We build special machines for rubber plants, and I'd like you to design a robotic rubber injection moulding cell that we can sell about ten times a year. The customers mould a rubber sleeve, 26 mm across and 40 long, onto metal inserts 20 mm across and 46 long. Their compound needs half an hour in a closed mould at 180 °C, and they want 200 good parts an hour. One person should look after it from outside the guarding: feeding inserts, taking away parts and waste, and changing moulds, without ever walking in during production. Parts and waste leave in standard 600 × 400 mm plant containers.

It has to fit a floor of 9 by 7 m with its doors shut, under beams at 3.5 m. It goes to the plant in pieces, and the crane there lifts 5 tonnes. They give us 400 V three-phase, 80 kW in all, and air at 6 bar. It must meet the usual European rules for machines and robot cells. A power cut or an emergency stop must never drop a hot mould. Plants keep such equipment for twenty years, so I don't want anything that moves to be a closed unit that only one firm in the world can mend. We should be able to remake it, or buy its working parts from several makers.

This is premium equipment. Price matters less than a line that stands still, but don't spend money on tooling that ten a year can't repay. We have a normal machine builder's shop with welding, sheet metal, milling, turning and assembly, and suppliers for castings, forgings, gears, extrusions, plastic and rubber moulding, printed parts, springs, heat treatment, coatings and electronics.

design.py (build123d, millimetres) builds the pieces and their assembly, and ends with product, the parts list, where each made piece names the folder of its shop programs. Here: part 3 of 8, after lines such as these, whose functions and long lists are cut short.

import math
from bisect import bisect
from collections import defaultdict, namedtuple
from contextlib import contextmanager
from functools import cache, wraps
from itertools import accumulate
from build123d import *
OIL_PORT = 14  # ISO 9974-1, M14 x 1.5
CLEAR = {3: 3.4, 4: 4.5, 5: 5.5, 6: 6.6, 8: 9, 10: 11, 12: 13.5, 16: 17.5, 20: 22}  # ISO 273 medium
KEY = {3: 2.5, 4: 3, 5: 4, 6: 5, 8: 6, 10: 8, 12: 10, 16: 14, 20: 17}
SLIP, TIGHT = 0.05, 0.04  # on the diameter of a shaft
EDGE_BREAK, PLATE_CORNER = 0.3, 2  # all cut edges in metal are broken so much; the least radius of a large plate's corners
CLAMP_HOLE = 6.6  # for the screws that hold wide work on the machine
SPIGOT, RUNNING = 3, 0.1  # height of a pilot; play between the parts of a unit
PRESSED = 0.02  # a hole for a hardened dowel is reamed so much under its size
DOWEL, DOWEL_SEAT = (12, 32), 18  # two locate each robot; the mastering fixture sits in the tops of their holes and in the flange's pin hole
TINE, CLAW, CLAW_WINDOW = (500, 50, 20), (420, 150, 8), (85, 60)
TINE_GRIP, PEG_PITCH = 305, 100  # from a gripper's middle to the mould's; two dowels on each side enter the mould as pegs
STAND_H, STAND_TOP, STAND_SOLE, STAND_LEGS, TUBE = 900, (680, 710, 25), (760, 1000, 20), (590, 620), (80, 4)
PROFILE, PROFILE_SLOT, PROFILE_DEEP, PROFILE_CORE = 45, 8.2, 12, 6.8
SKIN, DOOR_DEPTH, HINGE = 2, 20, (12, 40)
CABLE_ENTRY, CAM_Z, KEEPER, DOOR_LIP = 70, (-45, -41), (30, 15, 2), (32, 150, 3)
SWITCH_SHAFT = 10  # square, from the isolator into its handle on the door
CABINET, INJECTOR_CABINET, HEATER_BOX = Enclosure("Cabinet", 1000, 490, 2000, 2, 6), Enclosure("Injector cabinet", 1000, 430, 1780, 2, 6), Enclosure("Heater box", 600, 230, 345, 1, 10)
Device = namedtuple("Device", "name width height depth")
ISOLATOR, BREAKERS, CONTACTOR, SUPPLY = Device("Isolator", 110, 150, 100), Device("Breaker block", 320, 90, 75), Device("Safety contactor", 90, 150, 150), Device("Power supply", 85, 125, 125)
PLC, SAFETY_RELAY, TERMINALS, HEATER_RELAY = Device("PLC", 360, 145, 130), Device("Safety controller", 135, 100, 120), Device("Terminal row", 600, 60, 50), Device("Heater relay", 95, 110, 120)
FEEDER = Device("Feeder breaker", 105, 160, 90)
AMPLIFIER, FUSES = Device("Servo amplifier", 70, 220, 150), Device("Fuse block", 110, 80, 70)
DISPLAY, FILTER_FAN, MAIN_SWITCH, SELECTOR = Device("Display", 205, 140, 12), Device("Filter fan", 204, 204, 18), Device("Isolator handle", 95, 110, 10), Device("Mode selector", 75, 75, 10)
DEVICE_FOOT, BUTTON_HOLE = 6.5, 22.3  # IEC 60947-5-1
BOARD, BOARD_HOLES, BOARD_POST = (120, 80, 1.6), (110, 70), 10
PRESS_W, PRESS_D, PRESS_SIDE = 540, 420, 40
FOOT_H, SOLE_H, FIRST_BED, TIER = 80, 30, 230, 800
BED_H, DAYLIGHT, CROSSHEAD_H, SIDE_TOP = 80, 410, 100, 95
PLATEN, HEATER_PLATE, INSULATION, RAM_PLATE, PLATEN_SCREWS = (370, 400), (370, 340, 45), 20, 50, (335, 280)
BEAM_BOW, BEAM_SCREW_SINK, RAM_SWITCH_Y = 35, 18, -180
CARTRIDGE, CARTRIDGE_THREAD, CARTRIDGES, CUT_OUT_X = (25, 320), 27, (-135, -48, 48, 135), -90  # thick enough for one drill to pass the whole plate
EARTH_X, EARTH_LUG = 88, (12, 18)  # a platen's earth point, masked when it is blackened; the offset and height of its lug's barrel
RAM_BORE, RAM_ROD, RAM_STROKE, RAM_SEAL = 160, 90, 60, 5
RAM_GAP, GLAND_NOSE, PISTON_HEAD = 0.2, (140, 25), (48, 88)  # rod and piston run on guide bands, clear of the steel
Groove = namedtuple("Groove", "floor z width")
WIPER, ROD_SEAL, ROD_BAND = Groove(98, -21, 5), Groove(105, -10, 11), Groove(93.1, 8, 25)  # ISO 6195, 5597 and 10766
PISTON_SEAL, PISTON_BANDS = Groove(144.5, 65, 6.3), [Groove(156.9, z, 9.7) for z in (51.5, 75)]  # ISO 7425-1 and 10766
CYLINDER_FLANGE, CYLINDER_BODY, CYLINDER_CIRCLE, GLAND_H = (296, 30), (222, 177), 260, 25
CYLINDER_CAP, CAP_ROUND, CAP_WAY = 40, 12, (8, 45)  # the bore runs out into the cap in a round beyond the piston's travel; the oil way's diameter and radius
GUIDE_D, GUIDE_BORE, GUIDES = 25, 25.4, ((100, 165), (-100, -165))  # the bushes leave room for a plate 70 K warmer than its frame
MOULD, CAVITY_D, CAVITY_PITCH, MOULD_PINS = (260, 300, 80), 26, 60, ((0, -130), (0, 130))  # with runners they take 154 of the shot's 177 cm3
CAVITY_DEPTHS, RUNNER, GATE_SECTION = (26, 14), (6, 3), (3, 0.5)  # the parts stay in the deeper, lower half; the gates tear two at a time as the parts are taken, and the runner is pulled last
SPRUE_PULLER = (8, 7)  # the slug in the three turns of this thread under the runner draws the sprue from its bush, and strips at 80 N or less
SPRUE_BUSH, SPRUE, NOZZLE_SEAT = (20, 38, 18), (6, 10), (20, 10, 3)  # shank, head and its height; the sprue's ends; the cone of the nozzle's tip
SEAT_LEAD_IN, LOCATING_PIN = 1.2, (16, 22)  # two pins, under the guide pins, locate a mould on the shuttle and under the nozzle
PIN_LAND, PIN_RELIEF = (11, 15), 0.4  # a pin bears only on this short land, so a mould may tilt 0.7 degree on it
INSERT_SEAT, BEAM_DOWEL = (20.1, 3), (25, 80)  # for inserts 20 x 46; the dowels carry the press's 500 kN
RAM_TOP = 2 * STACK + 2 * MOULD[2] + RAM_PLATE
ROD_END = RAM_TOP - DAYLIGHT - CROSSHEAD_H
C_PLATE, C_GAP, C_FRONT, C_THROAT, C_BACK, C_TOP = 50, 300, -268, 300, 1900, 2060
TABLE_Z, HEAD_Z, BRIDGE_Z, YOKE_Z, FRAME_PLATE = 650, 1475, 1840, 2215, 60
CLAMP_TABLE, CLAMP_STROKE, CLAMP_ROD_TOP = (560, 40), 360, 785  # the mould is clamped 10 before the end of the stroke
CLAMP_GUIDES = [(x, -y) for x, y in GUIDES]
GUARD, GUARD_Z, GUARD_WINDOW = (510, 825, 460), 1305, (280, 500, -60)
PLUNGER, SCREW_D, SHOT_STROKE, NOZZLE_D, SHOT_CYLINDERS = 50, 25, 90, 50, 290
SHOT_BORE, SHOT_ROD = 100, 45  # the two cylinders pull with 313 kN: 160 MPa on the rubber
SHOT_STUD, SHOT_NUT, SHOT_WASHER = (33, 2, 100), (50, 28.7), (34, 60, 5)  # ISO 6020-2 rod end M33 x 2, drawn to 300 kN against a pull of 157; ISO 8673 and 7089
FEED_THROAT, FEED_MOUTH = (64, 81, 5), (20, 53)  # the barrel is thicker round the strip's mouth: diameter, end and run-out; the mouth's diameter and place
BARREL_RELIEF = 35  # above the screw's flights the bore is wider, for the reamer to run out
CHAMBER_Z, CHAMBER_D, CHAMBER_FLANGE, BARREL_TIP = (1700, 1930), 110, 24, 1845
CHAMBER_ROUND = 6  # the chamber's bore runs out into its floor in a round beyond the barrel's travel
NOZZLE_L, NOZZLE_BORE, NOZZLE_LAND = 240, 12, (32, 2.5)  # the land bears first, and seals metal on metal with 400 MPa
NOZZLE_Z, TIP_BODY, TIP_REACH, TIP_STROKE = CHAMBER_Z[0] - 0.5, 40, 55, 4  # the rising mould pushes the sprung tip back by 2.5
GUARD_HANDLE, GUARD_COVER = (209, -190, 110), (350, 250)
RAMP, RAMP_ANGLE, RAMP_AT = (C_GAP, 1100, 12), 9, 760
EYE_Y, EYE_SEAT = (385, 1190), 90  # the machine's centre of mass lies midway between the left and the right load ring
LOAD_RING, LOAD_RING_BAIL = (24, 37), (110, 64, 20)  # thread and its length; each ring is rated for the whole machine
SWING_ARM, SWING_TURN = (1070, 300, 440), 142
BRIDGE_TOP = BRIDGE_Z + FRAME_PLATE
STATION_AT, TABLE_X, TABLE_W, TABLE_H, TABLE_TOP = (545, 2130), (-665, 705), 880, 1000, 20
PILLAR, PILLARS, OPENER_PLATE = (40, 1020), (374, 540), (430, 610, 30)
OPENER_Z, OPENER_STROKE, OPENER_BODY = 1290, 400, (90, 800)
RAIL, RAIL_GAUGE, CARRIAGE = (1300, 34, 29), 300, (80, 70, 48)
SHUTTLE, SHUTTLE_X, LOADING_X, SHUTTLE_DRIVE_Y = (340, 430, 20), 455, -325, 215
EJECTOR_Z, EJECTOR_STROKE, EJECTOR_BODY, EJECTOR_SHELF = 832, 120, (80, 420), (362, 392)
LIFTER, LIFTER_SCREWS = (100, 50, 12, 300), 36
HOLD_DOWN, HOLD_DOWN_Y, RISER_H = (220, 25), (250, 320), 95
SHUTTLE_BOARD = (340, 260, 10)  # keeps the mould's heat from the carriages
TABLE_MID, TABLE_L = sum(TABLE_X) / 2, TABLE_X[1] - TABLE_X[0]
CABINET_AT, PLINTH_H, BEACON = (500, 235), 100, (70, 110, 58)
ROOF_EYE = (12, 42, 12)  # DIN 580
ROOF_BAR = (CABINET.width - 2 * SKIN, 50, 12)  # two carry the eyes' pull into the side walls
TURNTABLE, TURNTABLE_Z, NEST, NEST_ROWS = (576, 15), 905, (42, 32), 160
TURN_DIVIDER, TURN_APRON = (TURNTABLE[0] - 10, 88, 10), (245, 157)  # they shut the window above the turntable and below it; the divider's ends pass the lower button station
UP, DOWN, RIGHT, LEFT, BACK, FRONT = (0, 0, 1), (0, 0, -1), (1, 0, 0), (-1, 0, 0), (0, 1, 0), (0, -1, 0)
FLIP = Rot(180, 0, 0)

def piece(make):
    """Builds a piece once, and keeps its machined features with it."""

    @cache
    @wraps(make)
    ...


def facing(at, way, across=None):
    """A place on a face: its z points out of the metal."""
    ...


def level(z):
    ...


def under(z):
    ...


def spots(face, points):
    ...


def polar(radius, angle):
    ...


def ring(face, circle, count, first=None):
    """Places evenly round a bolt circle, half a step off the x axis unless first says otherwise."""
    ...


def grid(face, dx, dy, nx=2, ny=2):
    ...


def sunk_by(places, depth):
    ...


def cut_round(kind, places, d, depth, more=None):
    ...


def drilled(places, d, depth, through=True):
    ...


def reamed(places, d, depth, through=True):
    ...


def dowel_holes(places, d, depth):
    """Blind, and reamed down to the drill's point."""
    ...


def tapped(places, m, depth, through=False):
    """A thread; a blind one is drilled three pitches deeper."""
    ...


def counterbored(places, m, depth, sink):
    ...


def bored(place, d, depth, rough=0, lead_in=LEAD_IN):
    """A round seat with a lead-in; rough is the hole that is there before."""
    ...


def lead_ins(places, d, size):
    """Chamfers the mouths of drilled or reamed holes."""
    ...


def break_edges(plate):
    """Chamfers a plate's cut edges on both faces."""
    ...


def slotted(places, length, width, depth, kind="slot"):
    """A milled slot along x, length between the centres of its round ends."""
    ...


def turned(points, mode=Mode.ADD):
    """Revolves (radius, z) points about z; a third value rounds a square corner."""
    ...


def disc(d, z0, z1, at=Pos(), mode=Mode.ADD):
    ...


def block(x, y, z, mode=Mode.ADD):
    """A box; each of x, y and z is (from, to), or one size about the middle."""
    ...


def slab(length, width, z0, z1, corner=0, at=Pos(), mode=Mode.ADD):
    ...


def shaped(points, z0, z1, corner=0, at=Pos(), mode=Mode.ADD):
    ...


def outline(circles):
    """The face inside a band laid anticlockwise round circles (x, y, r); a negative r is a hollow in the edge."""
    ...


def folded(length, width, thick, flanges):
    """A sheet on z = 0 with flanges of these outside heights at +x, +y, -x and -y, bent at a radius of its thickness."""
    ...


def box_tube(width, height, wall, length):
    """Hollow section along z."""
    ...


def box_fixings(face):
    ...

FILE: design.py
def cable_entries(face, box):
    return spots(face, [(x * box.width, box.depth / 2 - 70) for x in (-0.25, 0, 0.25)])


def roof_eyes(face, across=2, deep=2):
    return grid(face, CABINET.width - 70, CABINET.depth - 70, across, deep)


@piece
def make_roof_bar():
    length, width, thick = ROOF_BAR
    with BuildPart() as bar:
        slab(length, width, 0, thick)
        tapped(roof_eyes(level(thick), deep=1), ROOF_EYE[0], thick, through=True)
    return bar.part


def entry_lane(lane):
    """Where a cable passes an entry."""
    return Pos(*polar(12 + lane, 137 * lane))


@piece
def make_end_sheet(box, floor):
    with BuildPart() as sheet:
        slab(box.width, box.depth, 0, SKIN, 4)
        break_edges(sheet)
        if floor:
            drilled(cable_entries(level(SKIN), box), CABLE_ENTRY, SKIN)
        elif box is CABINET:
            drilled(ring(level(SKIN), 54, 3), CLEAR[4], SKIN)
            drilled([level(SKIN)], 16, SKIN)
            drilled(roof_eyes(level(SKIN)), CLEAR[ROOF_EYE[0]], SKIN)
    return sheet.part


def device_feet(face, device):
    return grid(face, 0, device.height + 14, 1, 2)


@piece
def make_back_plate(box):
    with BuildPart() as plate:
        slab(box.width - 12, box.height - 60, 0, box.plate, 4)
        for device, x, y in SWITCHGEAR[box]:
            tapped(device_feet(Pos(x, y, box.plate), device), 5, box.plate, through=True)
        if box is HEATER_BOX:
            tapped(box_fixings(level(box.plate)), 8, box.plate, through=True)
            tapped(grid(Pos(*BOARD_AT, box.plate), *BOARD_HOLES), 3, box.plate, through=True)
    return plate.part


def front_screws(face, device):
    return grid(face, device.width - 20, device.height - 20)


@piece
def make_door(box, fitted):
    """Its outside is z = 0, seen from where x runs to the left."""
    with BuildPart() as door:
        folded(box.width / box.doors - 4, box.height - 4, SKIN, (DOOR_DEPTH,) * 4)
        for item, x, y in DOOR_ITEMS[box] if fitted else ():
            if isinstance(item, Device):
                slab(item.width - 40, item.height - 40, 0, SKIN, 2, Pos(-x, y), Mode.SUBTRACT)
                drilled(front_screws(Pos(-x, y, SKIN), item), CLEAR[4], SKIN)
            else:
                drilled([Pos(-x, y, SKIN)], BUTTON_HOLE, SKIN)
    return door.part


@piece
def make_hinge_half(fixed):
    """A weld-on hinge about z; both leaves point to +y, and a lug on the pin ends the swing."""
    d, length = HINGE
    with BuildPart() as half:
        if fixed:
            disc(d, -length, 0)
            block(d, (0, DOOR_DEPTH + 36), (-length, 0))
            disc(d / 2, 0, length - 8)
            block(2, (-d / 2, 0), (4, 30))
        else:
            disc(d + 4, RUNNING, length)
            block(d + 4, (0, DOOR_DEPTH + 3), (RUNNING, length))
            disc(d + 0.6, 4 - RUNNING, 30 + RUNNING, mode=Mode.SUBTRACT)
            block(d + 2, (1, d), (3, 31))
            disc(d / 2 + RUNNING, 0, length - 6, mode=Mode.SUBTRACT)
    return half.part


@piece
def make_device(device):
    """Switchgear on a screw foot, with a row of terminals above and below."""
    with BuildPart() as unit:
        block(device.width, device.height + 28, (0, DEVICE_FOOT))
        block(device.width, device.height, (0, 0.6 * device.depth))
        block(device.width, 0.6 * device.height, (0, device.depth))
        drilled(device_feet(level(DEVICE_FOOT), device), CLEAR[5], DEVICE_FOOT)
        if device is ISOLATOR:
            block(SWITCH_SHAFT, SWITCH_SHAFT, (0, CABINET.depth - CABINET.plate - 13))
    return unit.part


@piece
def make_front_unit(device):
    with BuildPart() as unit:
        slab(device.width, device.height, 0, device.depth, 5)
        block(device.width - 44, device.height - 44, (-45, 0))
        if device is DISPLAY:
            block(device.width - 50, device.height - 50, (device.depth - 2, device.depth), Mode.SUBTRACT)
        elif device is FILTER_FAN:
            for y in range(-75, 76, 25):
                block(device.width - 36, (y - 3, y + 3), (device.depth - 6, device.depth), Mode.SUBTRACT)
        else:
            disc(0.7 * device.width, 0, device.depth + 14)
            block(16, 0.9 * device.height, (0, device.depth + 42))
        if device is MAIN_SWITCH:
            block(SWITCH_SHAFT + 8, SWITCH_SHAFT + 1, (-45, -30), Mode.SUBTRACT)
        tapped(front_screws(FLIP, device), 4, 7.5)
    return unit.part


@piece
def make_button(head, high):
    """For a 22 mm panel hole."""
    with BuildPart() as button:
        disc(head, high - 8, high)
        fillet(button.edges().sort_by(Axis.Z)[-1], 3)
        disc(29, 0, high - 8)
        disc(22, -40, 0)
    return button.part


@piece
def make_lock_body():
    with BuildPart() as body:
        add(make_button(30, 10))
        disc(12, -40, 10, mode=Mode.SUBTRACT)
        disc(18, 0, 10, mode=Mode.SUBTRACT)
    return body.part


@piece
def make_lock_insert():
    """Turned by an 8 mm square key."""
    with BuildPart() as insert:
        disc(12 - RUNNING, CAM_Z[1], 2)
        disc(18 - RUNNING, RUNNING, 2)
        block(8, 8, (CAM_Z[0] + 0.3, 9))
        tapped([under(CAM_Z[0] + 0.3)], 6, 14)
    return insert.part


@piece
def make_lock_cam():
    with BuildPart() as cam:
        slab(52, 18, *CAM_Z, 6, Pos(-17, 0))
        block(8 + RUNNING, 8 + RUNNING, CAM_Z, Mode.SUBTRACT)
    return cam.part


@piece
def make_grommet(leads=()):
    """Open, or closed round its leads (lane, diameter), which it grips."""
    r = CABLE_ENTRY / 2
    with BuildPart() as grommet:
        turned([(0, 3), (r + 5, 3), (r + 5, 0), (r + 0.3, 0), (r + 0.3, -SKIN), (r + 0.9, -SKIN), (r, -8), (0, -8)])
        for at, d in [(entry_lane(lane), d) for lane, d in leads] or [(Pos(), CABLE_ENTRY - 8)]:
            disc(d, -8, 3, at, Mode.SUBTRACT)
    return grommet.part


@piece
def make_heater_board():
    with BuildPart() as board:
        slab(*BOARD[:2], 0, BOARD[2])
        drilled(grid(level(BOARD[2]), *BOARD_HOLES), 3.2, BOARD[2])
    return board.part


@piece
def make_stud_fitting(m, stud, across, high, thread=0):
    """A hexagon on a threaded stud: a standoff, or a hose or probe fitting."""
    with BuildPart() as fitting:
        with BuildSketch():
            RegularPolygon(across / 2, 6, major_radius=False)
        extrude(amount=high)
        disc(m, -stud, 0)
        if thread:
            tapped([level(high)], thread, high - 3)
        else:
            disc(m / 2, -stud, high, mode=Mode.SUBTRACT)
    return fitting.part


@piece
def make_levelling_foot(high):
    with BuildPart() as foot:
        turned([(0, 0), (60, 0), (60, 25), (30, 42), (15, 42), (15, high), (10, high), (10, high + 28), (0, high + 28)])
        counterbored(grid(level(42), 0, 88, 1, 2), 12, 42, 20)  # for floor anchors
    return foot.part


BOARD_AT = (150, 60)
SWITCHGEAR = {
    CABINET: [(ISOLATOR, 235, -180), (BREAKERS, -230, 700), (BREAKERS, 200, 700), (CONTACTOR, -330, 400), (CONTACTOR, -200, 400), (SUPPLY, 0, 400), (SAFETY_RELAY, 250, 400), (PLC, -200, 100), (TERMINALS, 0, -650), (FEEDER, -230, -250),
              *((AMPLIFIER, 110 + 90 * k, 100) for k in range(4))],
    INJECTOR_CABINET: [(BREAKERS, -200, 550), (CONTACTOR, 150, 550), (SUPPLY, 320, 550), (PLC, -180, 200), (HEATER_RELAY, 200, 200), (TERMINALS, 0, -550), (BREAKERS, -200, -150),
                       (CONTACTOR, 150, -150), (CONTACTOR, 300, 200), (FUSES, 410, 200)],
    HEATER_BOX: [(HEATER_RELAY, -110, 0), (HEATER_RELAY, 10, 0), (CONTACTOR, -225, 0), (FUSES, 150, -65)],
}
DOOR_ITEMS = {
    CABINET: [(DISPLAY, -5, 450), ("Start button", -50, 175), ("Stop button", 28, 175), ("Reset button", 106, 175), (SELECTOR, -15, 10), (MAIN_SWITCH, -15, -180), (FILTER_FAN, -35, -765), ("Door lock", -215, 50)],
    INJECTOR_CABINET: [("Door lock", -215, 0)],
    HEATER_BOX: [(FILTER_FAN, -75, -52), (FILTER_FAN, 175, 52), ("Door lock", -245, 0)],
}


# ======================================================================== Curing presses


def side_top(tiers):
    return FIRST_BED + (tiers - 1) * TIER + DAYLIGHT + CROSSHEAD_H + SIDE_TOP


def beam_screws(face):
    return grid(face, 60, 44, 6, 2)


def beam_dowels(face):
    return spots(face, [(x, 0) for x in (-120, -60, 60, 120)])


def beam_levels(tiers):
    return [FIRST_BED + k * TIER + z for k in range(tiers) for z in (-BED_H / 2, DAYLIGHT + CROSSHEAD_H / 2)]


def post_levels(tiers):
    return [side_top(tiers) - drop for drop in (60, 170)]


def sole_feet(face):
    return grid(face, PRESS_W - 30, PRESS_D - 20)


def sole_screws(face):
    return grid(face, 0, 100, 1, 3)


@piece
def make_column_sole():
    with BuildPart() as sole:
        slab(PRESS_W + 2 * PRESS_SIDE + 30, PRESS_D + 50, 0, SOLE_H, 30)
        slab(PRESS_W - 160, PRESS_D - 160, 0, SOLE_H, 30, mode=Mode.SUBTRACT)
        break_edges(sole)
        tapped(sole_feet(level(SOLE_H)), 20, SOLE_H, through=True)
        drilled([hole for at in grid(level(SOLE_H), PRESS_W + PRESS_SIDE, 0, 2, 1) for hole in sole_screws(at)], CLEAR[16], SOLE_H)
    return sole.part


def ram_switches(tiers):
    """On the inside of the right side plate; each sees its ram plate when the press is open."""
    return [facing((RAM_SWITCH_Y, FIRST_BED + k * TIER + RAM_TOP + RAM_STROKE - 10, 0), DOWN) for k in range(tiers)]


@piece
def make_press_side(tiers):
    """y runs up from the floor, and z = 0 is the inside; it serves on the left and on the right."""
    foot, top, edge = FOOT_H + SOLE_H, side_top(tiers), PRESS_D / 2
    ends = [Pos(0, z, PRESS_SIDE) for z in beam_levels(tiers)]
    with BuildPart() as side:
        shaped([(-edge, foot), (edge, foot), (edge, top - 40), (edge - 40, top), (40 - edge, top), (-edge, top - 40)], 0, PRESS_SIDE, PLATE_CORNER)
        break_edges(side)
        counterbored([hole for end in ends for hole in beam_screws(end)], 12, PRESS_SIDE, BEAM_SCREW_SINK)
        reamed([hole for end in ends for hole in beam_dowels(end)], BEAM_DOWEL[0] - TIGHT, PRESS_SIDE)
        tapped([facing((x * edge, z, 12), (x, 0, 0)) for z in post_levels(tiers) for x in (-1, 1)], 8, 22)
        tapped(sole_screws(facing((0, foot, PRESS_SIDE / 2), FRONT, UP)), 16, 34)
        tapped(ram_switches(tiers), 8, 14)
    return side.part


@piece
def make_ram_switch():
    with BuildPart() as switch:
        disc(8, -12, 0)
        disc(30, 0, 45)
        disc(18, 45, (PRESS_W - PLATEN[0]) / 2 - 4)
    return switch.part


def beam(thick):
    x, y = PRESS_W / 2, PRESS_D / 2
    with BuildSketch() as plan:
        with BuildLine():
            Polyline((x, -y), (x, y), (-x, y), (-x, -y))
            ThreePointArc((-x, -y), (0, -y - BEAM_BOW), (x, -y))
        make_face()
    extrude(plan.sketch, thick, dir=UP)
    for side, way in ((1, RIGHT), (-1, LEFT)):
        end = facing((side * PRESS_W / 2, 0, thick / 2), way)
        tapped(beam_screws(end), 12, 24)
        dowel_holes(beam_dowels(end), BEAM_DOWEL[0] - TIGHT, BEAM_DOWEL[1] - PRESS_SIDE + 3)


@piece
def make_press_bed():
    with BuildPart() as bed:
        beam(BED_H)
        tapped(grid(level(BED_H), *PLATEN_SCREWS), 10, 22)
    return bed.part


@piece
def make_crosshead():
    with BuildPart() as head:
        beam(CROSSHEAD_H)
        disc(RAM_ROD + 70, 0, CROSSHEAD_H, mode=Mode.SUBTRACT)
        tapped(ring(level(CROSSHEAD_H), CYLINDER_CIRCLE, 8), 16, 32)
        drilled(grid(level(CROSSHEAD_H), 400, 240), CLAMP_HOLE, CROSSHEAD_H)
        for guide in spots(level(CROSSHEAD_H), GUIDES):
            bored(guide, GUIDE_D + 7, CROSSHEAD_H)
    return head.part


def groove(r, cut):
    """The corners of a groove in a face at radius r, upward."""
    return [(r, cut.z), (cut.floor / 2, cut.z), (cut.floor / 2, cut.z + cut.width), (r, cut.z + cut.width)]

GLAND_RING = Groove(RAM_BORE - 1.68 * RAM_SEAL, GLAND_H + 3.7, 6.6)


@piece
def make_gland():
    r, rod, top, flange, nose, low = (RAM_BORE - SLIP) / 2, RAM_ROD / 2 + RAM_GAP, GLAND_H + 15, CYLINDER_FLANGE[0] / 2, GLAND_NOSE[0] / 2, -GLAND_NOSE[1]
    with BuildPart() as gland:
        turned([(rod, low), (nose, low), (nose, 0), (flange, 0), (flange, GLAND_H), (r, GLAND_H), *groove(r, GLAND_RING), (r, top - 1), (r - 1, top), (rod + 1, top), (rod, top - 1),
                *reversed([corner for cut in (WIPER, ROD_SEAL, ROD_BAND) for corner in groove(rod, cut)])])
        drilled(ring(level(GLAND_H), CYLINDER_CIRCLE, 8), CLEAR[16], GLAND_H)
    return gland.part


CYLINDER_PORTS = [facing((0, -CYLINDER_FLANGE[0] / 2, 18), FRONT), facing((0, -CYLINDER_BODY[0] / 2, CYLINDER_BODY[1] - CYLINDER_CAP / 2 - 2), FRONT)]
FITTING_H, FERRULE = 20, 90


@piece
def make_press_cylinder():
    (flange, rim), (body, high), bore = CYLINDER_FLANGE, CYLINDER_BODY, RAM_BORE / 2
    floor, (way, radius) = high - CYLINDER_CAP, CAP_WAY
    with BuildPart() as cylinder:
        turned([(bore + 1, 0), (flange / 2, 0), (flange / 2, rim), (body / 2, rim, 5), (body / 2, high, 8), (0, high), (0, floor), (bore, floor, CAP_ROUND), (bore, 3)])
        drilled(ring(under(0), CYLINDER_CIRCLE, 8), CLEAR[16], rim)
        cut_round("sink", CYLINDER_PORTS, 22, 1)
        tapped(sunk_by(CYLINDER_PORTS, 1), OIL_PORT, 15)
        drilled(CYLINDER_PORTS[:1], 6, flange / 2 - bore + 1)
        drilled(CYLINDER_PORTS[1:], way, body / 2 - radius + way / 2 + 1, through=False)
        drilled([facing((0, -radius, floor), DOWN)], way - 2, CYLINDER_PORTS[1].position.Z - floor, through=False)
    return cylinder.part


@piece
def make_hose_fitting():
    """A swivel elbow with the hose's ferrule, which points along x."""
    with BuildPart() as fitting:
        add(make_stud_fitting(OIL_PORT, 12, 19, 8))
        disc(22, 8, FITTING_H + 12)
        disc(14, 0, 40, facing((0, 0, FITTING_H), RIGHT))
        disc(20, 40, FERRULE, facing((0, 0, FITTING_H), RIGHT))
        disc(OIL_PORT / 2, 0, FITTING_H + 4, mode=Mode.SUBTRACT)
        disc(6, 0, FERRULE, facing((0, 0, FITTING_H), RIGHT), Mode.SUBTRACT)
    return fitting.part


@piece
def make_press_piston():
    """z = 0 is the crosshead's top when the press is shut; the boss on its head meets the cap when it is open."""
    stop = GLAND_H + CYLINDER_BODY[1] - CYLINDER_CAP - RAM_STROKE
    r, rod, (low, high) = RAM_BORE / 2 - RAM_GAP, (RAM_ROD - SLIP) / 2, PISTON_HEAD
    with BuildPart() as piston:
        turned([(0, ROD_END), (rod - 2, ROD_END), (rod, ROD_END + 6), (rod, low), (r, low), *(corner for cut in (PISTON_BANDS[0], PISTON_SEAL, PISTON_BANDS[1]) for corner in groove(r, cut)),
                (r, high - 2), (r - 1, high), (30, high), (30, stop), (0, stop)])
        tapped([under(ROD_END)], 20, 45)
    return piston.part


@piece
def make_ram_plate():
    """The injector's clamp takes it upside down."""
    with BuildPart() as plate:
        slab(*PLATEN, 0, RAM_PLATE, 10)
        counterbored([under(0)], 20, RAM_PLATE, 21)
        tapped(grid(under(0), *PLATEN_SCREWS), 10, 22)
        reamed(spots(level(RAM_PLATE), GUIDES), GUIDE_D - 0.02, RAM_PLATE)
    return plate.part


@piece
def make_insulation(nozzle):
    with BuildPart() as board:
        slab(*PLATEN, 0, INSULATION)
        drilled(grid(level(INSULATION), *PLATEN_SCREWS), CLEAR[10], INSULATION)
        if nozzle:
            bored(level(INSULATION), nozzle, INSULATION, lead_in=0)
    return board.part


def heater_bores(*xs):
    return [facing((x, HEATER_PLATE[1] / 2, HEATER_PLATE[2] / 2), BACK) for x in xs]


@piece
def make_heater_plate(nozzle):
    length, width, thick = HEATER_PLATE
    with BuildPart() as plate:
        slab(length, width, 0, thick)
        counterbored(grid(level(thick), *PLATEN_SCREWS), 10, thick, 12)
        reamed(heater_bores(*CARTRIDGES), CARTRIDGE[0], width)  # deep-drilled from the rear edge in one pass, and reamed H7
        tapped(heater_bores(*CARTRIDGES), CARTRIDGE_THREAD, 22)
        drilled(heater_bores(0, CUT_OUT_X), 6, 66, through=False)
        tapped(heater_bores(0, CUT_OUT_X), 8, 14)
        tapped(heater_bores(EARTH_X), 6, 14)
        if nozzle:
            bored(level(thick), nozzle, thick, lead_in=0)
        else:
            tapped(spots(level(thick), MOULD_PINS), 8, 11)
    return plate.part


@piece
def make_screw_in_probe(d, length, m, thread):
    """A cartridge heater or a thermocouple on its threaded fitting."""
    with BuildPart() as probe:
        with BuildSketch():
            RegularPolygon(0.625 * m, 6, major_radius=False)
        extrude(amount=10)
        disc(m, -thread, 0)
        disc(d - SLIP, -length, 0)
    return probe.part


@piece
def make_earth_lug():
    """A ring terminal, its barrel bent up square."""
    offset, high = EARTH_LUG
    with BuildPart() as lug:
        disc(12, 0, 1)
        block((0, offset + 3), 6, (0, 1))
        disc(5, 0, high, Pos(offset, 0))
        disc(3, high - 10, high, Pos(offset, 0), Mode.SUBTRACT)
        drilled([level(1)], 6.4, 1)
    return lug.part


@piece
def make_mould_half(upper):
    """The parting face is z = 0, and the block lies below it."""
    length, width, thick = MOULD
    cavities, deep = grid(Pos(), CAVITY_PITCH, CAVITY_PITCH, 4, 4), CAVITY_DEPTHS[upper]
    sides = [facing((side * length / 2, 0, -thick / 2), (side, 0, 0)) for side in (-1, 1)]
    with BuildPart() as half:
        block(length, width, (-thick, 0))
        for cavity in cavities:
            bored(cavity, CAVITY_D, deep, lead_in=0)
            bored(cavity * level(-deep), *INSERT_SEAT, lead_in=SEAT_LEAD_IN)
        slotted(sides, width, 22 if upper else TINE[1] + 2, 12)
        drilled(grid(Pos(), 100, width - 30), CLAMP_HOLE, thick)
        if upper:
            shank, head, high = SPRUE_BUSH
            bored(under(-thick), head, high, lead_in=0.5)
            reamed([Pos()], shank, thick - high)
            reamed(spots(Pos(), MOULD_PINS), 16.05, 30, through=False)
            lead_ins(spots(Pos(), MOULD_PINS), 16.05, 2)
        else:
            pairs, pegs = grid(Pos(), 2 * CAVITY_PITCH, CAVITY_PITCH, 2, 4), [hole for side in sunk_by(sides, 12) for hole in grid(side, PEG_PITCH, 0, 3, 1)]
            slotted([Pos()], 2 * CAVITY_PITCH, *RUNNER)
            slotted([at * Rot(0, 0, 90) for at in grid(Pos(), 2 * CAVITY_PITCH, 0, 2, 1)], 3 * CAVITY_PITCH, *RUNNER)
            slotted(pairs, CAVITY_PITCH - CAVITY_D - 9, *RUNNER)
            slotted(pairs, CAVITY_PITCH - CAVITY_D + 2, *GATE_SECTION)
            tapped([Pos()], *SPRUE_PULLER)
            drilled(sunk_by(cavities, deep + INSERT_SEAT[1]), 8, thick - deep - INSERT_SEAT[1])  # for the ejector pins; the inserts close them
            reamed(spots(Pos(), MOULD_PINS), 16 - PRESSED, 25, through=False)
            drilled(pegs, DOWEL[0] + 1, DOWEL[1] - TINE[2] + 1, through=False)
            lead_ins(pegs, DOWEL[0] + 1, 1.5)
            hole, slot = spots(under(-thick), MOULD_PINS)  # the slot lets the hot mould grow
            bored(hole, LOCATING_PIN[0], LOCATING_PIN[1] + 2)
            slotted([slot * Rot(0, 0, 90)], 4, LOCATING_PIN[0], LOCATING_PIN[1] + 2)
    return half.part


@piece
def make_sprue_bush():
    """z = 0 lies in the parting face."""
    (shank, head, high), (mouth, floor, deep), top = SPRUE_BUSH, NOZZLE_SEAT, MOULD[2]
    r, collar = (shank + PRESSED) / 2, (head - RUNNING) / 2
    with BuildPart() as bush:
        turned([(SPRUE[1] / 2, 0), (r, 0), (r, top - high), (collar, top - high), (collar, top), (mouth / 2, top), (floor / 2, top - deep), (SPRUE[0] / 2, top - deep)])
    return bush.part


@piece
def make_locating_pin():
    r, high = (LOCATING_PIN[0] - SLIP) / 2, LOCATING_PIN[1]
    with BuildPart() as pin:
        turned([(0, -9), (4, -9), (4, 0), (r - PIN_RELIEF, 0), (r - PIN_RELIEF, PIN_LAND[0] - 1), *((r, z) for z in PIN_LAND), (r - 3, high), (0, high)])
        with BuildSketch(Plane.XY.offset(high)):
            RegularPolygon(KEY[6] / 2, 6, major_radius=False)
        extrude(amount=-5, mode=Mode.SUBTRACT)
    return pin.part


# ======================================================================== Injection machine

SKIRT_SCREWS = (200, 560)
ARM_FOOT = (505, 615)
REEL_AT = (1860, 1790)


@piece
def make_c_plate():
    """x runs to the back, y up from the floor. Its top rises with the ramp, and has a level seat for the rear load ring."""
    foot, jaw, seat = FOOT_H + SOLE_H, HEAD_Z + FRAME_PLATE, ramp_top(EYE_Y[1])
    top = [(C_BACK, ramp_top(C_BACK)), (EYE_Y[1] + EYE_SEAT / 2, seat), (EYE_Y[1] - EYE_SEAT / 2, seat), (RAMP_AT, C_TOP)]
    with BuildPart() as plate:
        with BuildSketch() as side:
            Polygon((C_FRONT, foot), (C_BACK, foot), *top, (C_THROAT + 30, C_TOP), (C_THROAT + 30, BRIDGE_Z), (-200, BRIDGE_Z), (-200, jaw),
                    (C_THROAT + 60, jaw), (C_THROAT + 60, TABLE_Z), (C_FRONT, TABLE_Z), align=None)
            fillet([v for v in side.vertices() if v.X != C_THROAT + 60 and not RAMP_AT <= v.X < C_BACK], PLATE_CORNER)
            fillet([v for v in side.vertices() if v.X == C_THROAT + 60], 55)
            with Locations((1600, 1330)):
                RectangleRounded(200, 1100, 80, mode=Mode.SUBTRACT)
        extrude(amount=C_PLATE)
        break_edges(plate)
        tapped([facing((C_FRONT, z, C_PLATE / 2), LEFT) for z in SKIRT_SCREWS], 6, 14)
        tapped([facing((y, C_TOP, C_PLATE / 2), BACK) for y in ARM_FOOT], 16, 30)
        tapped([facing((y, z, C_PLATE / 2), BACK) for y, z in zip(EYE_Y, (C_TOP, seat))], LOAD_RING[0], LOAD_RING[1] + 8)
        tapped([Pos(*REEL_AT, C_PLATE)], 16, C_PLATE, through=True)
    return plate.part


@piece
def make_foot_bar():
    with BuildPart() as bar:
        slab(540, 120, 0, SOLE_H, 10)
        tapped(grid(level(SOLE_H), 470, 0, 2, 1), 20, SOLE_H, through=True)
    return bar.part


@piece
def make_clamp_table():
    width, thick = CLAMP_TABLE
    with BuildPart() as table:
        block(width, (C_FRONT - SKIN, C_THROAT), (0, thick))
        disc(100, 0, thick, mode=Mode.SUBTRACT)
        counterbored(ring(level(thick), 200, 6, 0), 20, thick, 2)
        for guide in spots(level(thick), CLAMP_GUIDES):
            bored(guide, GUIDE_D + 7, thick)
    return table.part


@piece
def make_head_plate():
    with BuildPart() as plate:
        block(C_GAP + 2 * C_PLATE + 40, (-220, C_THROAT), (0, FRAME_PLATE))
        disc(NOZZLE_D + 60, 0, FRAME_PLATE, mode=Mode.SUBTRACT)
        tapped(grid(under(0), *PLATEN_SCREWS), 10, 22)
    return plate.part


def guard_screws(side, out=0):
    return grid(facing((side * (GUARD[0] / 2 - SKIN + out), 0, FRAME_PLATE / 2), (side, 0, 0)), 300, 0, 2, 1)


def shot_cylinder_feet(face):
    return grid(face, 80, 170)


@piece
def make_bridge():
    with BuildPart() as bridge:
        slab(GUARD[0] - 2 * SKIN, 400, 0, FRAME_PLATE)
        bored(level(FRAME_PLATE), CHAMBER_D, FRAME_PLATE, CHAMBER_D - 12)
        tapped(ring(level(FRAME_PLATE), 134, 4), 10, 22)
        for at in grid(level(FRAME_PLATE), SHOT_CYLINDERS, 0, 2, 1):
            tapped(shot_cylinder_feet(at), 16, FRAME_PLATE, through=True)
        tapped(guard_screws(-1) + guard_screws(1), 6, 14)
    return bridge.part


@piece
def make_skirt():
    with BuildPart() as skirt:
        folded(CLAMP_TABLE[0], TABLE_Z - FOOT_H, SKIN, (500, 0, 500, 0))
        drilled([Pos(side * (C_GAP + C_PLATE) / 2, z - (TABLE_Z + FOOT_H) / 2, SKIN) for side in (-1, 1) for z in SKIRT_SCREWS], CLEAR[6], SKIN)
    return skirt.part


def window_screws(z):
    return grid(Pos(0, GUARD_WINDOW[2], z), GUARD_WINDOW[0] + 30, GUARD_WINDOW[1] + 30)


def handle_screws(face):
    return grid(face, 0, GUARD_HANDLE[2], 1, 2)


@piece
def make_guard_handle():
    with BuildPart() as handle:
        slab(14, GUARD_HANDLE[2] + 16, 0, 36, 4)
        block(14, GUARD_HANDLE[2] - 16, (0, 26), Mode.SUBTRACT)
        tapped(handle_screws(FLIP), 5, 12)
    return handle.part


@piece
def make_window_gasket():
    width, high, y = GUARD_WINDOW
    with BuildPart() as gasket:
        slab(width + 20, high + 20, -3, 0, 45, Pos(0, y))
        slab(width - 6, high - 6, -3, 0, 32, Pos(0, y), Mode.SUBTRACT)
    return gasket.part


@piece
def make_guard():
    width, high, deep = GUARD
    with BuildPart() as guard:
        folded(width, high, SKIN, (deep, 45, deep, 0))
        slab(*GUARD_WINDOW[:2], 0, SKIN, 35, Pos(0, GUARD_WINDOW[2]), Mode.SUBTRACT)
        drilled(window_screws(SKIN) + handle_screws(Pos(*GUARD_HANDLE[:2], SKIN)), CLEAR[5], SKIN)
        drilled([facing((side * width / 2, y, 300), (side, 0, 0)) for side in (-1, 1) for y in (-90, 70)], 20, SKIN)  # vents
        drilled([GUARD_AT.inverse() * level(BRIDGE_Z) * hole for side in (-1, 1) for hole in guard_screws(side, SKIN)], CLEAR[6], SKIN)
    return guard.part


@piece
def make_guard_window():
    with BuildPart() as window:
        slab(GUARD_WINDOW[0] + 60, GUARD_WINDOW[1] + 60, 0, 10, at=Pos(0, GUARD_WINDOW[2]))
        tapped(window_screws(10), 5, 10, through=True)
    return window.part


@piece
def make_clamp_cylinder():
    """Flange-mounted, 125 bore; its flange's face is z = 0."""
    with BuildPart() as cylinder:
        disc(240, -40, 0)
        disc(155, -CLAMP_STROKE - 150, 0)
        disc(125, -CLAMP_STROKE - 115, -45, mode=Mode.SUBTRACT)
        disc(80, -45, 0, mode=Mode.SUBTRACT)
        tapped(ring(Pos(), 200, 6, 0), 20, 40, through=True)
    return cylinder.part


@piece
def make_piston_rod(bore, rod, length, m):
    """Of a bought cylinder; its tapped end is z = 0."""
    with BuildPart() as piston:
        disc(rod - RUNNING, -length, 0)
        disc(bore - RUNNING, -length, 30 - length)
        tapped([Pos()], m, 2.25 * m)
    return piston.part


@piece
def make_shot_cylinder():
    with BuildPart() as cylinder:
        slab(125, 210, 0, 25, 10)
        slab(125, 125, 0, 200, 14)
        disc(SHOT_BORE, 25, 170, mode=Mode.SUBTRACT)
        disc(SHOT_ROD, 170, 200, mode=Mode.SUBTRACT)
        drilled(shot_cylinder_feet(level(25)), CLEAR[16], 25)
    return cylinder.part


@piece
def make_shot_rod():
    """z = 0 is the yoke's underside; a hardened washer lies between that and the rod's shoulder."""
    length = YOKE_Z - BRIDGE_TOP - 25 - SHOT_STROKE
    with BuildPart() as piston:
        disc(SHOT_ROD - RUNNING, -length, -SHOT_WASHER[2])
        disc(SHOT_BORE - RUNNING, -length, 30 - length)
        disc(SHOT_STUD[0], -SHOT_WASHER[2], SHOT_STUD[2])
        chamfer(piston.edges().sort_by(Axis.Z)[-1], 1)
    return piston.part


def jacket_screws(bore, y):
    return grid(facing((bore / 2 + 28, y, 0), FRONT), 0, 60, 1, 2)


def jacket_ports(bore):
    return grid(facing((0, bore / 2 + 35, 0), BACK), 0, 60, 1, 2)


@piece
def make_water_jacket(bore):
    """Slit, and drawn tight round the barrel, the shot chamber or the nozzle."""
    lug = bore / 2 + 40
    with BuildPart() as jacket:
        disc(bore + 30, -50, 50)
        block((0, lug), 30, 100)
        for port in jacket_ports(bore):
            disc(22, -30, 0, port)
        disc(bore, -50, 50, mode=Mode.SUBTRACT)
        block((0, lug), 3, 100, Mode.SUBTRACT)
        drilled(jacket_screws(bore, -15), CLEAR[6], 15)
        tapped(jacket_screws(bore, 1.5), 6, 13.5, through=True)
    return jacket.part


@piece
def make_shot_chamber():
    # Chamber, nozzle and barrel are turned from quenched and tempered bar, and hard chromed
    low, top = (z - BRIDGE_TOP for z in CHAMBER_Z)
    r, bore = (CHAMBER_D - SLIP) / 2, PLUNGER / 2
    with BuildPart() as chamber:
        turned([(10, low), (r - 1, low), (r, low + 1), (r, 0), (79, 0), (79, CHAMBER_FLANGE), (r, CHAMBER_FLANGE), (r, top), (bore + 1, top), (bore, top - 1), (bore, low + 40, CHAMBER_ROUND), (10, low + 40)])
        drilled(ring(level(CHAMBER_FLANGE), 134, 4), CLEAR[10], CHAMBER_FLANGE)
        tapped(ring(under(low), 80, 4), 12, 24)
        cut_round("sink", [under(low)], *NOZZLE_LAND)
    return chamber.part


@piece
def make_nozzle():
    r, land, top = NOZZLE_D / 2, (NOZZLE_LAND[0] - RUNNING) / 2, NOZZLE_LAND[1] + CHAMBER_Z[0] - NOZZLE_Z
    with BuildPart() as nozzle:
        turned([(0, -NOZZLE_L), (r - 2, -NOZZLE_L), (r, 2 - NOZZLE_L), (r, -20), (50, -20), (50, 0), (land, 0), (land, top), (0, top)])
        drilled([level(top), under(-NOZZLE_L)], NOZZLE_BORE, NOZZLE_L / 2 + 3)
        tapped([under(-NOZZLE_L)], 24, 30)
        drilled(ring(Pos(), 80, 4), CLEAR[12], 20)
    return nozzle.part


@piece
def make_nozzle_tip(moving):
    """Its slide points along z; the disc springs inside are left out"""
    (d, nose, cone), collar = NOZZLE_SEAT, (24, 30)
    with BuildPart() as tip:
        if moving:
            turned([(0, 11), (d / 2, 11), (d / 2, TIP_REACH - cone), (nose / 2, TIP_REACH), (0, TIP_REACH)])
            disc(d + 6, *collar)
            disc(SPRUE[0] - 1, 0, TIP_REACH, mode=Mode.SUBTRACT)
        else:
            add(make_stud_fitting(24, 24, 41, TIP_BODY))
            disc(d + SLIP, 6, TIP_BODY, mode=Mode.SUBTRACT)
            disc(d + 6 + RUNNING, collar[0] - TIP_STROKE, collar[1], mode=Mode.SUBTRACT)
    return tip.part


@piece
def make_barrel():
    """Holds the screw, and is itself the plunger of the shot."""
    length, r = YOKE_Z - BARREL_TIP, (PLUNGER - SLIP) / 2
    (throat, end, run_out), (mouth, drop) = FEED_THROAT, FEED_MOUTH
    with BuildPart() as barrel:
        turned([(0, -length), (r - 1, -length), (r, 1 - length), (r, -end, run_out), (throat / 2, -end), (throat / 2, -25), (52, -25), (52, 0), (0, 0)])
        drilled([Pos()], SCREW_D + 1, BARREL_RELIEF, through=False)
        reamed([under(-length)], SCREW_D, length - BARREL_RELIEF)  # deep-drilled from the tip in one pass, and reamed H7
        tapped(ring(Pos(), 78, 4), 10, 25, through=True)
        drilled([facing((0, throat / 2, -drop), BACK)], mouth, throat / 2 - 8)  # mouth for the rubber strip
    return barrel.part


@piece
def make_plasticising_screw():
    """Its conical tip shuts the barrel against backflow."""
    length, lead = YOKE_Z - BARREL_TIP + 3, 40
    with BuildPart() as screw:
        turned([(0, -length - 16), (17, -length - 2), (17, -length), (8, -length), (8, 110), (0, 110)])
        flight = Solid.extrude_linear_with_rotation(Pos(8.4, 0) * Face.make_rect(7, 6), (0, 0, 0), (0, 0, lead), 360)
        with Locations(*[level(8 - length + k * lead) for k in range(8)]):
            add(flight)
        block((6, 9), 20, (75, 110), Mode.SUBTRACT)
    return screw.part


def screw_motor_feet(face):
    return grid(face, 120, 200)


@piece
def make_yoke():
    with BuildPart() as yoke:
        slab(SHOT_CYLINDERS + 100, 240, 0, FRAME_PLATE, 20)
        drilled([level(FRAME_PLATE)], 22, FRAME_PLATE)
        drilled(grid(level(FRAME_PLATE), SHOT_CYLINDERS, 0, 2, 1), SHOT_WASHER[0], FRAME_PLATE)
        counterbored(ring(level(FRAME_PLATE), 78, 4), 10, FRAME_PLATE, 11)
        tapped(screw_motor_feet(level(FRAME_PLATE)), 12, 24)
    return yoke.part


@piece
def make_screw_motor():
    with BuildPart() as motor:
        slab(170, 230, 0, 20, 12)
        slab(170, 160, 0, 290, 35)
        disc(100, 290, 315)
        for rod in grid(Pos(), 150, 140):
            disc(16, 20, 290, rod)  # tie rods and their nuts
            disc(24, 276, 302, rod)
        for x in (-30, 0, 30):
            slab(10, 168, 40, 270, 3, Pos(x, 0))  # ribs
        disc(70 + RUNNING, 10 - RUNNING, 200 + RUNNING, mode=Mode.SUBTRACT)
        disc(24, 0, 10, mode=Mode.SUBTRACT)
        drilled(screw_motor_feet(level(20)), CLEAR[12], 20)
    return motor.part


@piece
def make_screw_motor_shaft():
    with BuildPart() as shaft:
        disc(70, 10, 200)
        disc(16 - TIGHT / 2, 10, 50, mode=Mode.SUBTRACT)
        block((6, 9), 20, (15, 50))
    return shaft.part


def ramp_top(y):
    return round(C_TOP + 20 + RAMP[2] + (y - RAMP_AT) * math.tan(math.radians(RAMP_ANGLE)))


def feed_drive_feet(face):
    return grid(face, 240, 600)


@piece
def make_ramp():
    with BuildPart() as ramp:
        slab(*RAMP[:2], 0, RAMP[2], 10)
        break_edges(ramp)
        tapped(feed_drive_feet(level(RAMP[2])), 10, RAMP[2], through=True)
    return ramp.part


@piece
def make_feed_drive():
    """Strip guide with its geared motor."""
    with BuildPart() as feed:
        block(270, 680, (0, 10))
        block(150, (-440, 330), (0, 50))
        block(200, (180, 400), (0, 110))
        for x in (-45, 45):
            disc(50, -420, 200, facing((x, 0, 62), BACK))
        disc(80, 110, 190, Pos(40, 330))
        drilled(feed_drive_feet(level(10)), CLEAR[10], 10)
    return feed.part


@piece
def make_strip_reel():
    with BuildPart() as reel:
        turned([(0, 0), (30, 0), (30, 15), (135, 15), (135, 21), (105, 21), (105, 69), (135, 69), (135, 75), (0, 75)])
        counterbored([level(75)], 16, 75, 20)
    return reel.part


@piece
def make_load_ring():
    """Its body swivels on its bolt and its bail folds toward the sling; drawn as one piece"""
    (m, thread), (length, width, bar) = LOAD_RING, LOAD_RING_BAIL
    path = Pos(34, 0, 22) * Rot(0, -15, 0) * outline([(width / 2, 0, width / 2), (length - width / 2, 0, width / 2)]).outer_wire()
    with BuildPart() as eye:
        with BuildSketch(Plane(path @ 0, z_dir=path % 0)):
            Circle(bar / 2)
        sweep(path=path)
        disc(C_PLATE - 2, 0, 44)
        block((0, 50), 22, (6, 40))
        with BuildSketch(Plane.XY.offset(44)):
            RegularPolygon(0.75 * m, 6, major_radius=False)
        extrude(amount=15)
        disc(m, -thread, 0)
    return eye.part


PANEL_FRONT = Pos(*polar(SWING_ARM[0], SWING_TURN)) * facing((0, -45, SWING_ARM[1] - SWING_ARM[2]), FRONT)
PANEL_STOP = PANEL_FRONT * Pos(80, -485)


@piece
def make_swing_arm():
    reach, high, drop = SWING_ARM
    with BuildPart() as arm:
        block(50, 150, (0, 20))
        disc(70, 0, high)
        slab(reach + 80, 70, high - 40, high + 30, 20, Rot(0, 0, SWING_TURN) * Pos(reach / 2, 0))
        disc(64, high - drop, high, Pos(*polar(reach, SWING_TURN)))
        for radius, foot in ((0, 20), (reach, high - drop)):
            disc(84, high - 70, high + 34, Pos(*polar(radius, SWING_TURN)))  # elbow
            disc(80, foot, foot + 45, Pos(*polar(radius, SWING_TURN)))  # swivel collar
        slab(250, 90, high - drop - 540, high - drop, 12, Pos(*polar(reach, SWING_TURN)))
        for button in grid(PANEL_FRONT * Pos(-35, -460), 45, 50, 3, 2):
            disc(29, 0, 12, button)
        disc(22, -45, 0, PANEL_STOP, Mode.SUBTRACT)
        drilled(grid(level(20), 0, ARM_FOOT[1] - ARM_FOOT[0], 1, 2), CLEAR[16], 20)
    return arm.part


@piece
def make_power_unit():
    """Tank with its pump's motor and the valve manifold on top."""
    with BuildPart() as unit:
        slab(420, 700, 0, 800, 20)
        block(300, 800, (0, 10))
        drilled(grid(level(10), 220, 754), 14, 10)
        disc(260, 800, 1150, Pos(0, 160))
        block(240, (-300, -80), (800, 950))
    return unit.part


def tempering_feet(face):
    return grid(face, 440, 200)


@piece
def make_tempering_shelf():
    with BuildPart() as shelf:
        slab(500, 460, 0, 8, 10)
        break_edges(shelf)
        tapped(tempering_feet(Pos(0, 60, 8)), 6, 8, through=True)
    return shelf.part


@piece
def make_tempering_unit():
    with BuildPart() as unit:
        block(470, 240, (0, 5))
        slab(400, 280, 0, 380, 12)
        slab(408, 288, 345, 380, 16)  # lid
        pump = facing((30, 0, 130), FRONT)
        disc(130, 0, 230, pump)
        for angle in range(0, 180, 20):
            slab(150, 4, 150, 230, at=pump * Rot(0, 0, angle))  # cooling ribs
        disc(154, 230, 270, pump)  # fan cover
        for angle in range(0, 360, 30):
            slab(40, 7, 266, 270, 3, pump * Rot(0, 0, angle) * Pos(45, 0), Mode.SUBTRACT)
        block((-30, 70), (-220, 0), (190, 250))
        disc(50, 380, 440, Pos(-80, 20))
        drilled(tempering_feet(level(5)), CLEAR[6], 5)
    return unit.part


@piece
def make_plinth(box, high):
    """Upside down: z = 0 carries the enclosure."""
    with BuildPart() as plinth:
        folded(box.width, box.depth, 3, (high, high, high, high - 60))
        drilled(cable_entries(FLIP, box), CABLE_ENTRY + 2, 3)
    return plinth.part


GUARD_AT = facing((0, C_FRONT - SKIN, GUARD_Z + GUARD[1] / 2), BACK, LEFT)


# ======================================================================== Mould station


@piece
def make_foot_plate(length, width, holes):
    with BuildPart() as foot:
        slab(length, width, 0, 10, 8)
        drilled(grid(level(10), holes, 0, 2, 1), 12, 10)
    return foot.part


def top_screws(face):
    return grid(face, 600, 0, 3, 1)


@piece
def make_table_beam():
    with BuildPart() as tube:
        box_tube(TUBE[0], TUBE[0], 2 * TUBE[1], TABLE_L)
        tapped(top_screws(facing((0, TUBE[0] / 2, TABLE_L / 2), BACK, UP)), 8, 2 * TUBE[1], through=True)
    return tube.part


def rail_screws(face):
    return grid(face, 240, 0, 6, 1)


def ejector_pins(face):
    return grid(face, CAVITY_PITCH, CAVITY_PITCH, 4, 4)


HOLD_DOWNS = [Pos(x, 0) * Rot(0, 0, turn) for x in (0, LOADING_X) for turn in (0, 180)]


def hold_down_screws(face):
    return grid(face * Pos(0, HOLD_DOWN_Y[0] + 22), 75, 0, 3, 1)


@piece
def make_riser():
    with BuildPart() as riser:
        block(HOLD_DOWN[0], HOLD_DOWN_Y, (0, RISER_H))
        drilled(hold_down_screws(level(RISER_H)), CLEAR[16], RISER_H)
    return riser.part


@piece
def make_hold_down():
    """Its lip runs in the groove of a mould's lower half: it centres it, and holds it against the opener and the ejector."""
    half, thick, lip = HOLD_DOWN[0] / 2, HOLD_DOWN[1], MOULD[0] / 2 - 11.5
    with BuildPart() as bar:
        shaped([(20 - half, lip), (half - 20, lip), (half, lip + 5), (half, HOLD_DOWN_Y[1]), (-half, HOLD_DOWN_Y[1]), (-half, lip + 5)], 0, thick, 4)
        drilled(hold_down_screws(level(thick)), CLEAR[16], thick)
    return bar.part


@piece
def make_table_top():
    top = level(TABLE_TOP)
    with BuildPart() as plate:
        slab(TABLE_L, TABLE_W, 0, TABLE_TOP, 6, Pos(TABLE_MID, 0))
        break_edges(plate)
        for side in (-1, 1):
            drilled(top_screws(top * Pos(TABLE_MID, side * (TABLE_W - TUBE[0]) / 2)), CLEAR[8], TABLE_TOP)
            tapped(rail_screws(top * Pos(TABLE_MID, side * RAIL_GAUGE / 2)), 8, TABLE_TOP, through=True)
        tapped(grid(top * Pos(TABLE_MID + 40, SHUTTLE_DRIVE_Y), 1170, 0, 2, 1), 8, TABLE_TOP, through=True)
        drilled(grid(top, *PILLARS), CLEAR[16], TABLE_TOP)
        tapped([hole for at in HOLD_DOWNS for hole in hold_down_screws(top * at)], 16, TABLE_TOP, through=True)
        drilled(ejector_pins(top * Pos(LOADING_X, 0)), 6.5, TABLE_TOP)
        disc(32, 0, TABLE_TOP, Pos(LOADING_X, 0), Mode.SUBTRACT)
    return plate.part


@piece
def make_rail():
    length, width, high = RAIL
    with BuildPart() as rail:
        block(length, width, (0, high))
        for side in (-1, 1):
            block(length, (side * 13, side * 20), (12, 20), Mode.SUBTRACT)
        counterbored(rail_screws(level(high)), 8, high, 10)
    return rail.part


@piece
def make_carriage():
    length, width, high = CARRIAGE
    with BuildPart() as carriage:
        block(length, width, (13, high))
        block(length, RAIL[1] + RUNNING, (20 - RUNNING / 2, RAIL[2] + RUNNING / 2), Mode.SUBTRACT)
        block(length, 27, (0, 20), Mode.SUBTRACT)
        tapped(grid(level(high), 0, 50, 1, 2), 8, 17)
    return carriage.part


@piece
def make_linear_axis():
    with BuildPart() as barrel:
        block(1140, 44, (0, 38))
        block(1200, 44, (0, 10))
        block((535, 570), (0, 88), (0, 38))
        block((430, 570), (28, 88), (0, 60))
        disc(32, -520, 520, facing((0, 0, 19), RIGHT), Mode.SUBTRACT)
        block(1040, 8, (19, 38), Mode.SUBTRACT)
        drilled(grid(level(10), 1170, 0, 2, 1), CLEAR[8], 10)
    return barrel.part


@piece
def make_axis_slide():
    with BuildPart() as piston:
        disc(32 - RUNNING, -125, 125, facing((0, 0, 19), RIGHT))
        block(120, 8 - RUNNING, (19, 40))
        block(140, 44, (38 + RUNNING, CARRIAGE[2]))
        tapped(grid(Pos(0, 12, CARRIAGE[2]), 100, 0, 2, 1), 6, 9, through=True)
    return piston.part


def mould_locators(face):
    return spots(face * Rot(0, 0, 90), MOULD_PINS)


def board_screws(face):
    return grid(face, SHUTTLE_BOARD[0] - 18, 120)


@piece
def make_shuttle_board():
    length, width, thick = SHUTTLE_BOARD
    with BuildPart() as board:
        slab(length, width, 0, thick)
        drilled(ejector_pins(level(thick)), 8, thick)
        drilled(mould_locators(level(thick)), LOCATING_PIN[0] + 1, thick)
        drilled(board_screws(level(thick)), CLEAR[6], thick)
    return board.part


@piece
def make_shuttle():
    length, width, thick = SHUTTLE
    with BuildPart() as shuttle:
        slab(length + 20, width, 0, thick, 8, Pos(0, 25))
        for carriage in grid(level(thick), 240, RAIL_GAUGE):
            counterbored(grid(carriage, 0, 50, 1, 2), 8, thick, 9)
        counterbored(grid(Pos(0, SHUTTLE_DRIVE_Y + 12, thick), 100, 0, 2, 1), 6, thick, 7)
        drilled(ejector_pins(level(thick)), 8, thick)
        tapped(mould_locators(level(thick)), 8, thick, through=True)
        tapped(board_screws(level(thick)), 6, thick, through=True)
    return shuttle.part


@piece
def make_pillar():
    d, length = PILLAR
    with BuildPart() as pillar:
        disc(d, 0, length)
        tapped([level(length), under(0)], 16, 34)
    return pillar.part


def waisted_plate():
    (x, y), (length, width, thick) = (s / 2 for s in PILLARS), OPENER_PLATE
    side = [(length / 2 + 12, -width / 2 - 5), (length / 2 + 12, 45 - y), (x - 12, 85 - y), (x - 12, y - 85), (length / 2 + 12, y - 45), (length / 2 + 12, width / 2 + 5)]
    shaped(side + [(-u, -v) for u, v in side], 0, thick, 10)


def actuator_feet(face, side):
    return grid(face, side - 20, side + 30)


@piece
def make_opener_head():
    thick = OPENER_PLATE[2]
    with BuildPart() as head:
        waisted_plate()
        disc(60, 0, thick, mode=Mode.SUBTRACT)
        break_edges(head)
        drilled(grid(level(thick), *PILLARS), CLEAR[16], thick)
        tapped(actuator_feet(level(thick), OPENER_BODY[0]), 10, thick, through=True)
    return head.part


LIFTER_Y = MOULD[0] / 2 - 11 + LIFTER[1]


@piece
def make_opener_platen():
    thick = OPENER_PLATE[2]
    with BuildPart() as platen:
        waisted_plate()
        for bush in grid(level(thick), *PILLARS):
            bored(bush, PILLAR[0] + 10, thick)
        drilled([level(thick)], CLEAR[16], thick)
        drilled(grid(level(thick), 110, 2 * (LIFTER_Y - LIFTER_SCREWS), 3, 2), CLEAR[10], thick)
    return platen.part


@piece
def make_lifter():
    """A channel: one flange is screwed under the platen, and the other runs in the groove of a mould's upper half."""
    high, wide, wall, length = LIFTER
    with BuildPart() as lifter:
        block(high, (0, wide), (0, length))
        block(high - 2 * wall, (wall, wide), (0, length), Mode.SUBTRACT)
        tapped(grid(facing((-high / 2, LIFTER_SCREWS, length / 2), LEFT, UP), 110, 0, 3, 1), 10, wall, through=True)
    return lifter.part


@piece
def make_electric_cylinder(side, length, inline):
    """Ball screw cylinder on its flange; the motor stands beside its far end, or in line behind the flange."""
    with BuildPart() as cylinder:
        slab(side, side + 56, 0, 15, 6)
        slab(side, side, 0, length, 10)
        if inline:
            disc(side - 10, -60, 0)
            slab(side + 50, side - 4, -300, -60, 25)
        else:
            slab(side + 150, side + 20, length, length + 80, 14, Pos(68, 0))
            slab(side + 10, side + 10, length - 220, length, 14, Pos(125, 0))
            for z in (230, 380):
                slab(side + 6, side + 6, z, z + 12, 13)
        disc(60, 20, length - 20, mode=Mode.SUBTRACT)
        disc(40, *((length - 20, length) if inline else (0, 20)), mode=Mode.SUBTRACT)
        drilled(actuator_feet(level(15), side), CLEAR[10], 15)
    return cylinder.part


@piece
def make_ejector_shelf():
    thick = EJECTOR_SHELF[1] - EJECTOR_SHELF[0]
    with BuildPart() as shelf:
        slab(300, TABLE_W - 40, 0, thick, 6)
        slab(EJECTOR_BODY[0] + 60, EJECTOR_BODY[0], 0, thick, 10, mode=Mode.SUBTRACT)
        tapped(actuator_feet(level(thick), EJECTOR_BODY[0]), 10, thick, through=True)
    return shelf.part

@piece
def make_ejector_plate():
    with BuildPart() as plate:
        slab(220, 220, 0, 20, 10)
        drilled([level(20)], CLEAR[16], 20)
        dowel_holes(ejector_pins(level(20)), 5.98, 10)  # the pins stand on the floors of their holes
    return plate.part


# ======================================================================== Cabinet, loading frame and fence


@piece
def make_beacon_foot():
    d, stem, tier = BEACON
    with BuildPart() as foot:
        turned([(0, 0), (d / 2, 0), (d / 2, 12), (12, 24), (12, stem - 30), (d / 2, stem - 20), (d / 2, stem), (8, stem), (8, stem + 3 * tier), (d / 2, stem + 3 * tier), (d / 2, stem + 3 * tier + 30), (0, stem + 3 * tier + 30)])
        tapped([at * FLIP for at in ring(Pos(), 54, 3)], 4, 8)
    return foot.part


@piece
def make_eye_bolt(m, ring_d, bar):
    with BuildPart() as eye:
        with Locations(facing((0, 0, (ring_d + bar) / 2 + 4), FRONT)):
            Torus(ring_d / 2, bar / 2)
        disc(2.75 * m, 0, 0.7 * bar)
        disc(m, -m - 10, 0)
    return eye.part


def nest_places(face):
    return [at for side in (-1, 1) for at in grid(face * Pos(0, side * NEST_ROWS), CAVITY_PITCH, CAVITY_PITCH, 4, 4)] + grid(face, 400, 330)


def divider_screws(face, length):
    return spots(face, [(side * x, 0) for side in (-1, 1) for x in (120, length / 2 - 40)])


@piece
def make_divider(length, high, thick):
    """Stands across a table that turns, on its edge y = 0."""
    with BuildPart() as divider:
        block(length, (0, high), (0, thick))
        tapped(divider_screws(facing((0, 0, thick / 2), FRONT), length), 5, 12)
    return divider.part


def apron_screws(face):
    return grid(face * Pos((TURN_APRON[0] - PROFILE) / 2, 0), 0, 100, 1, 2)
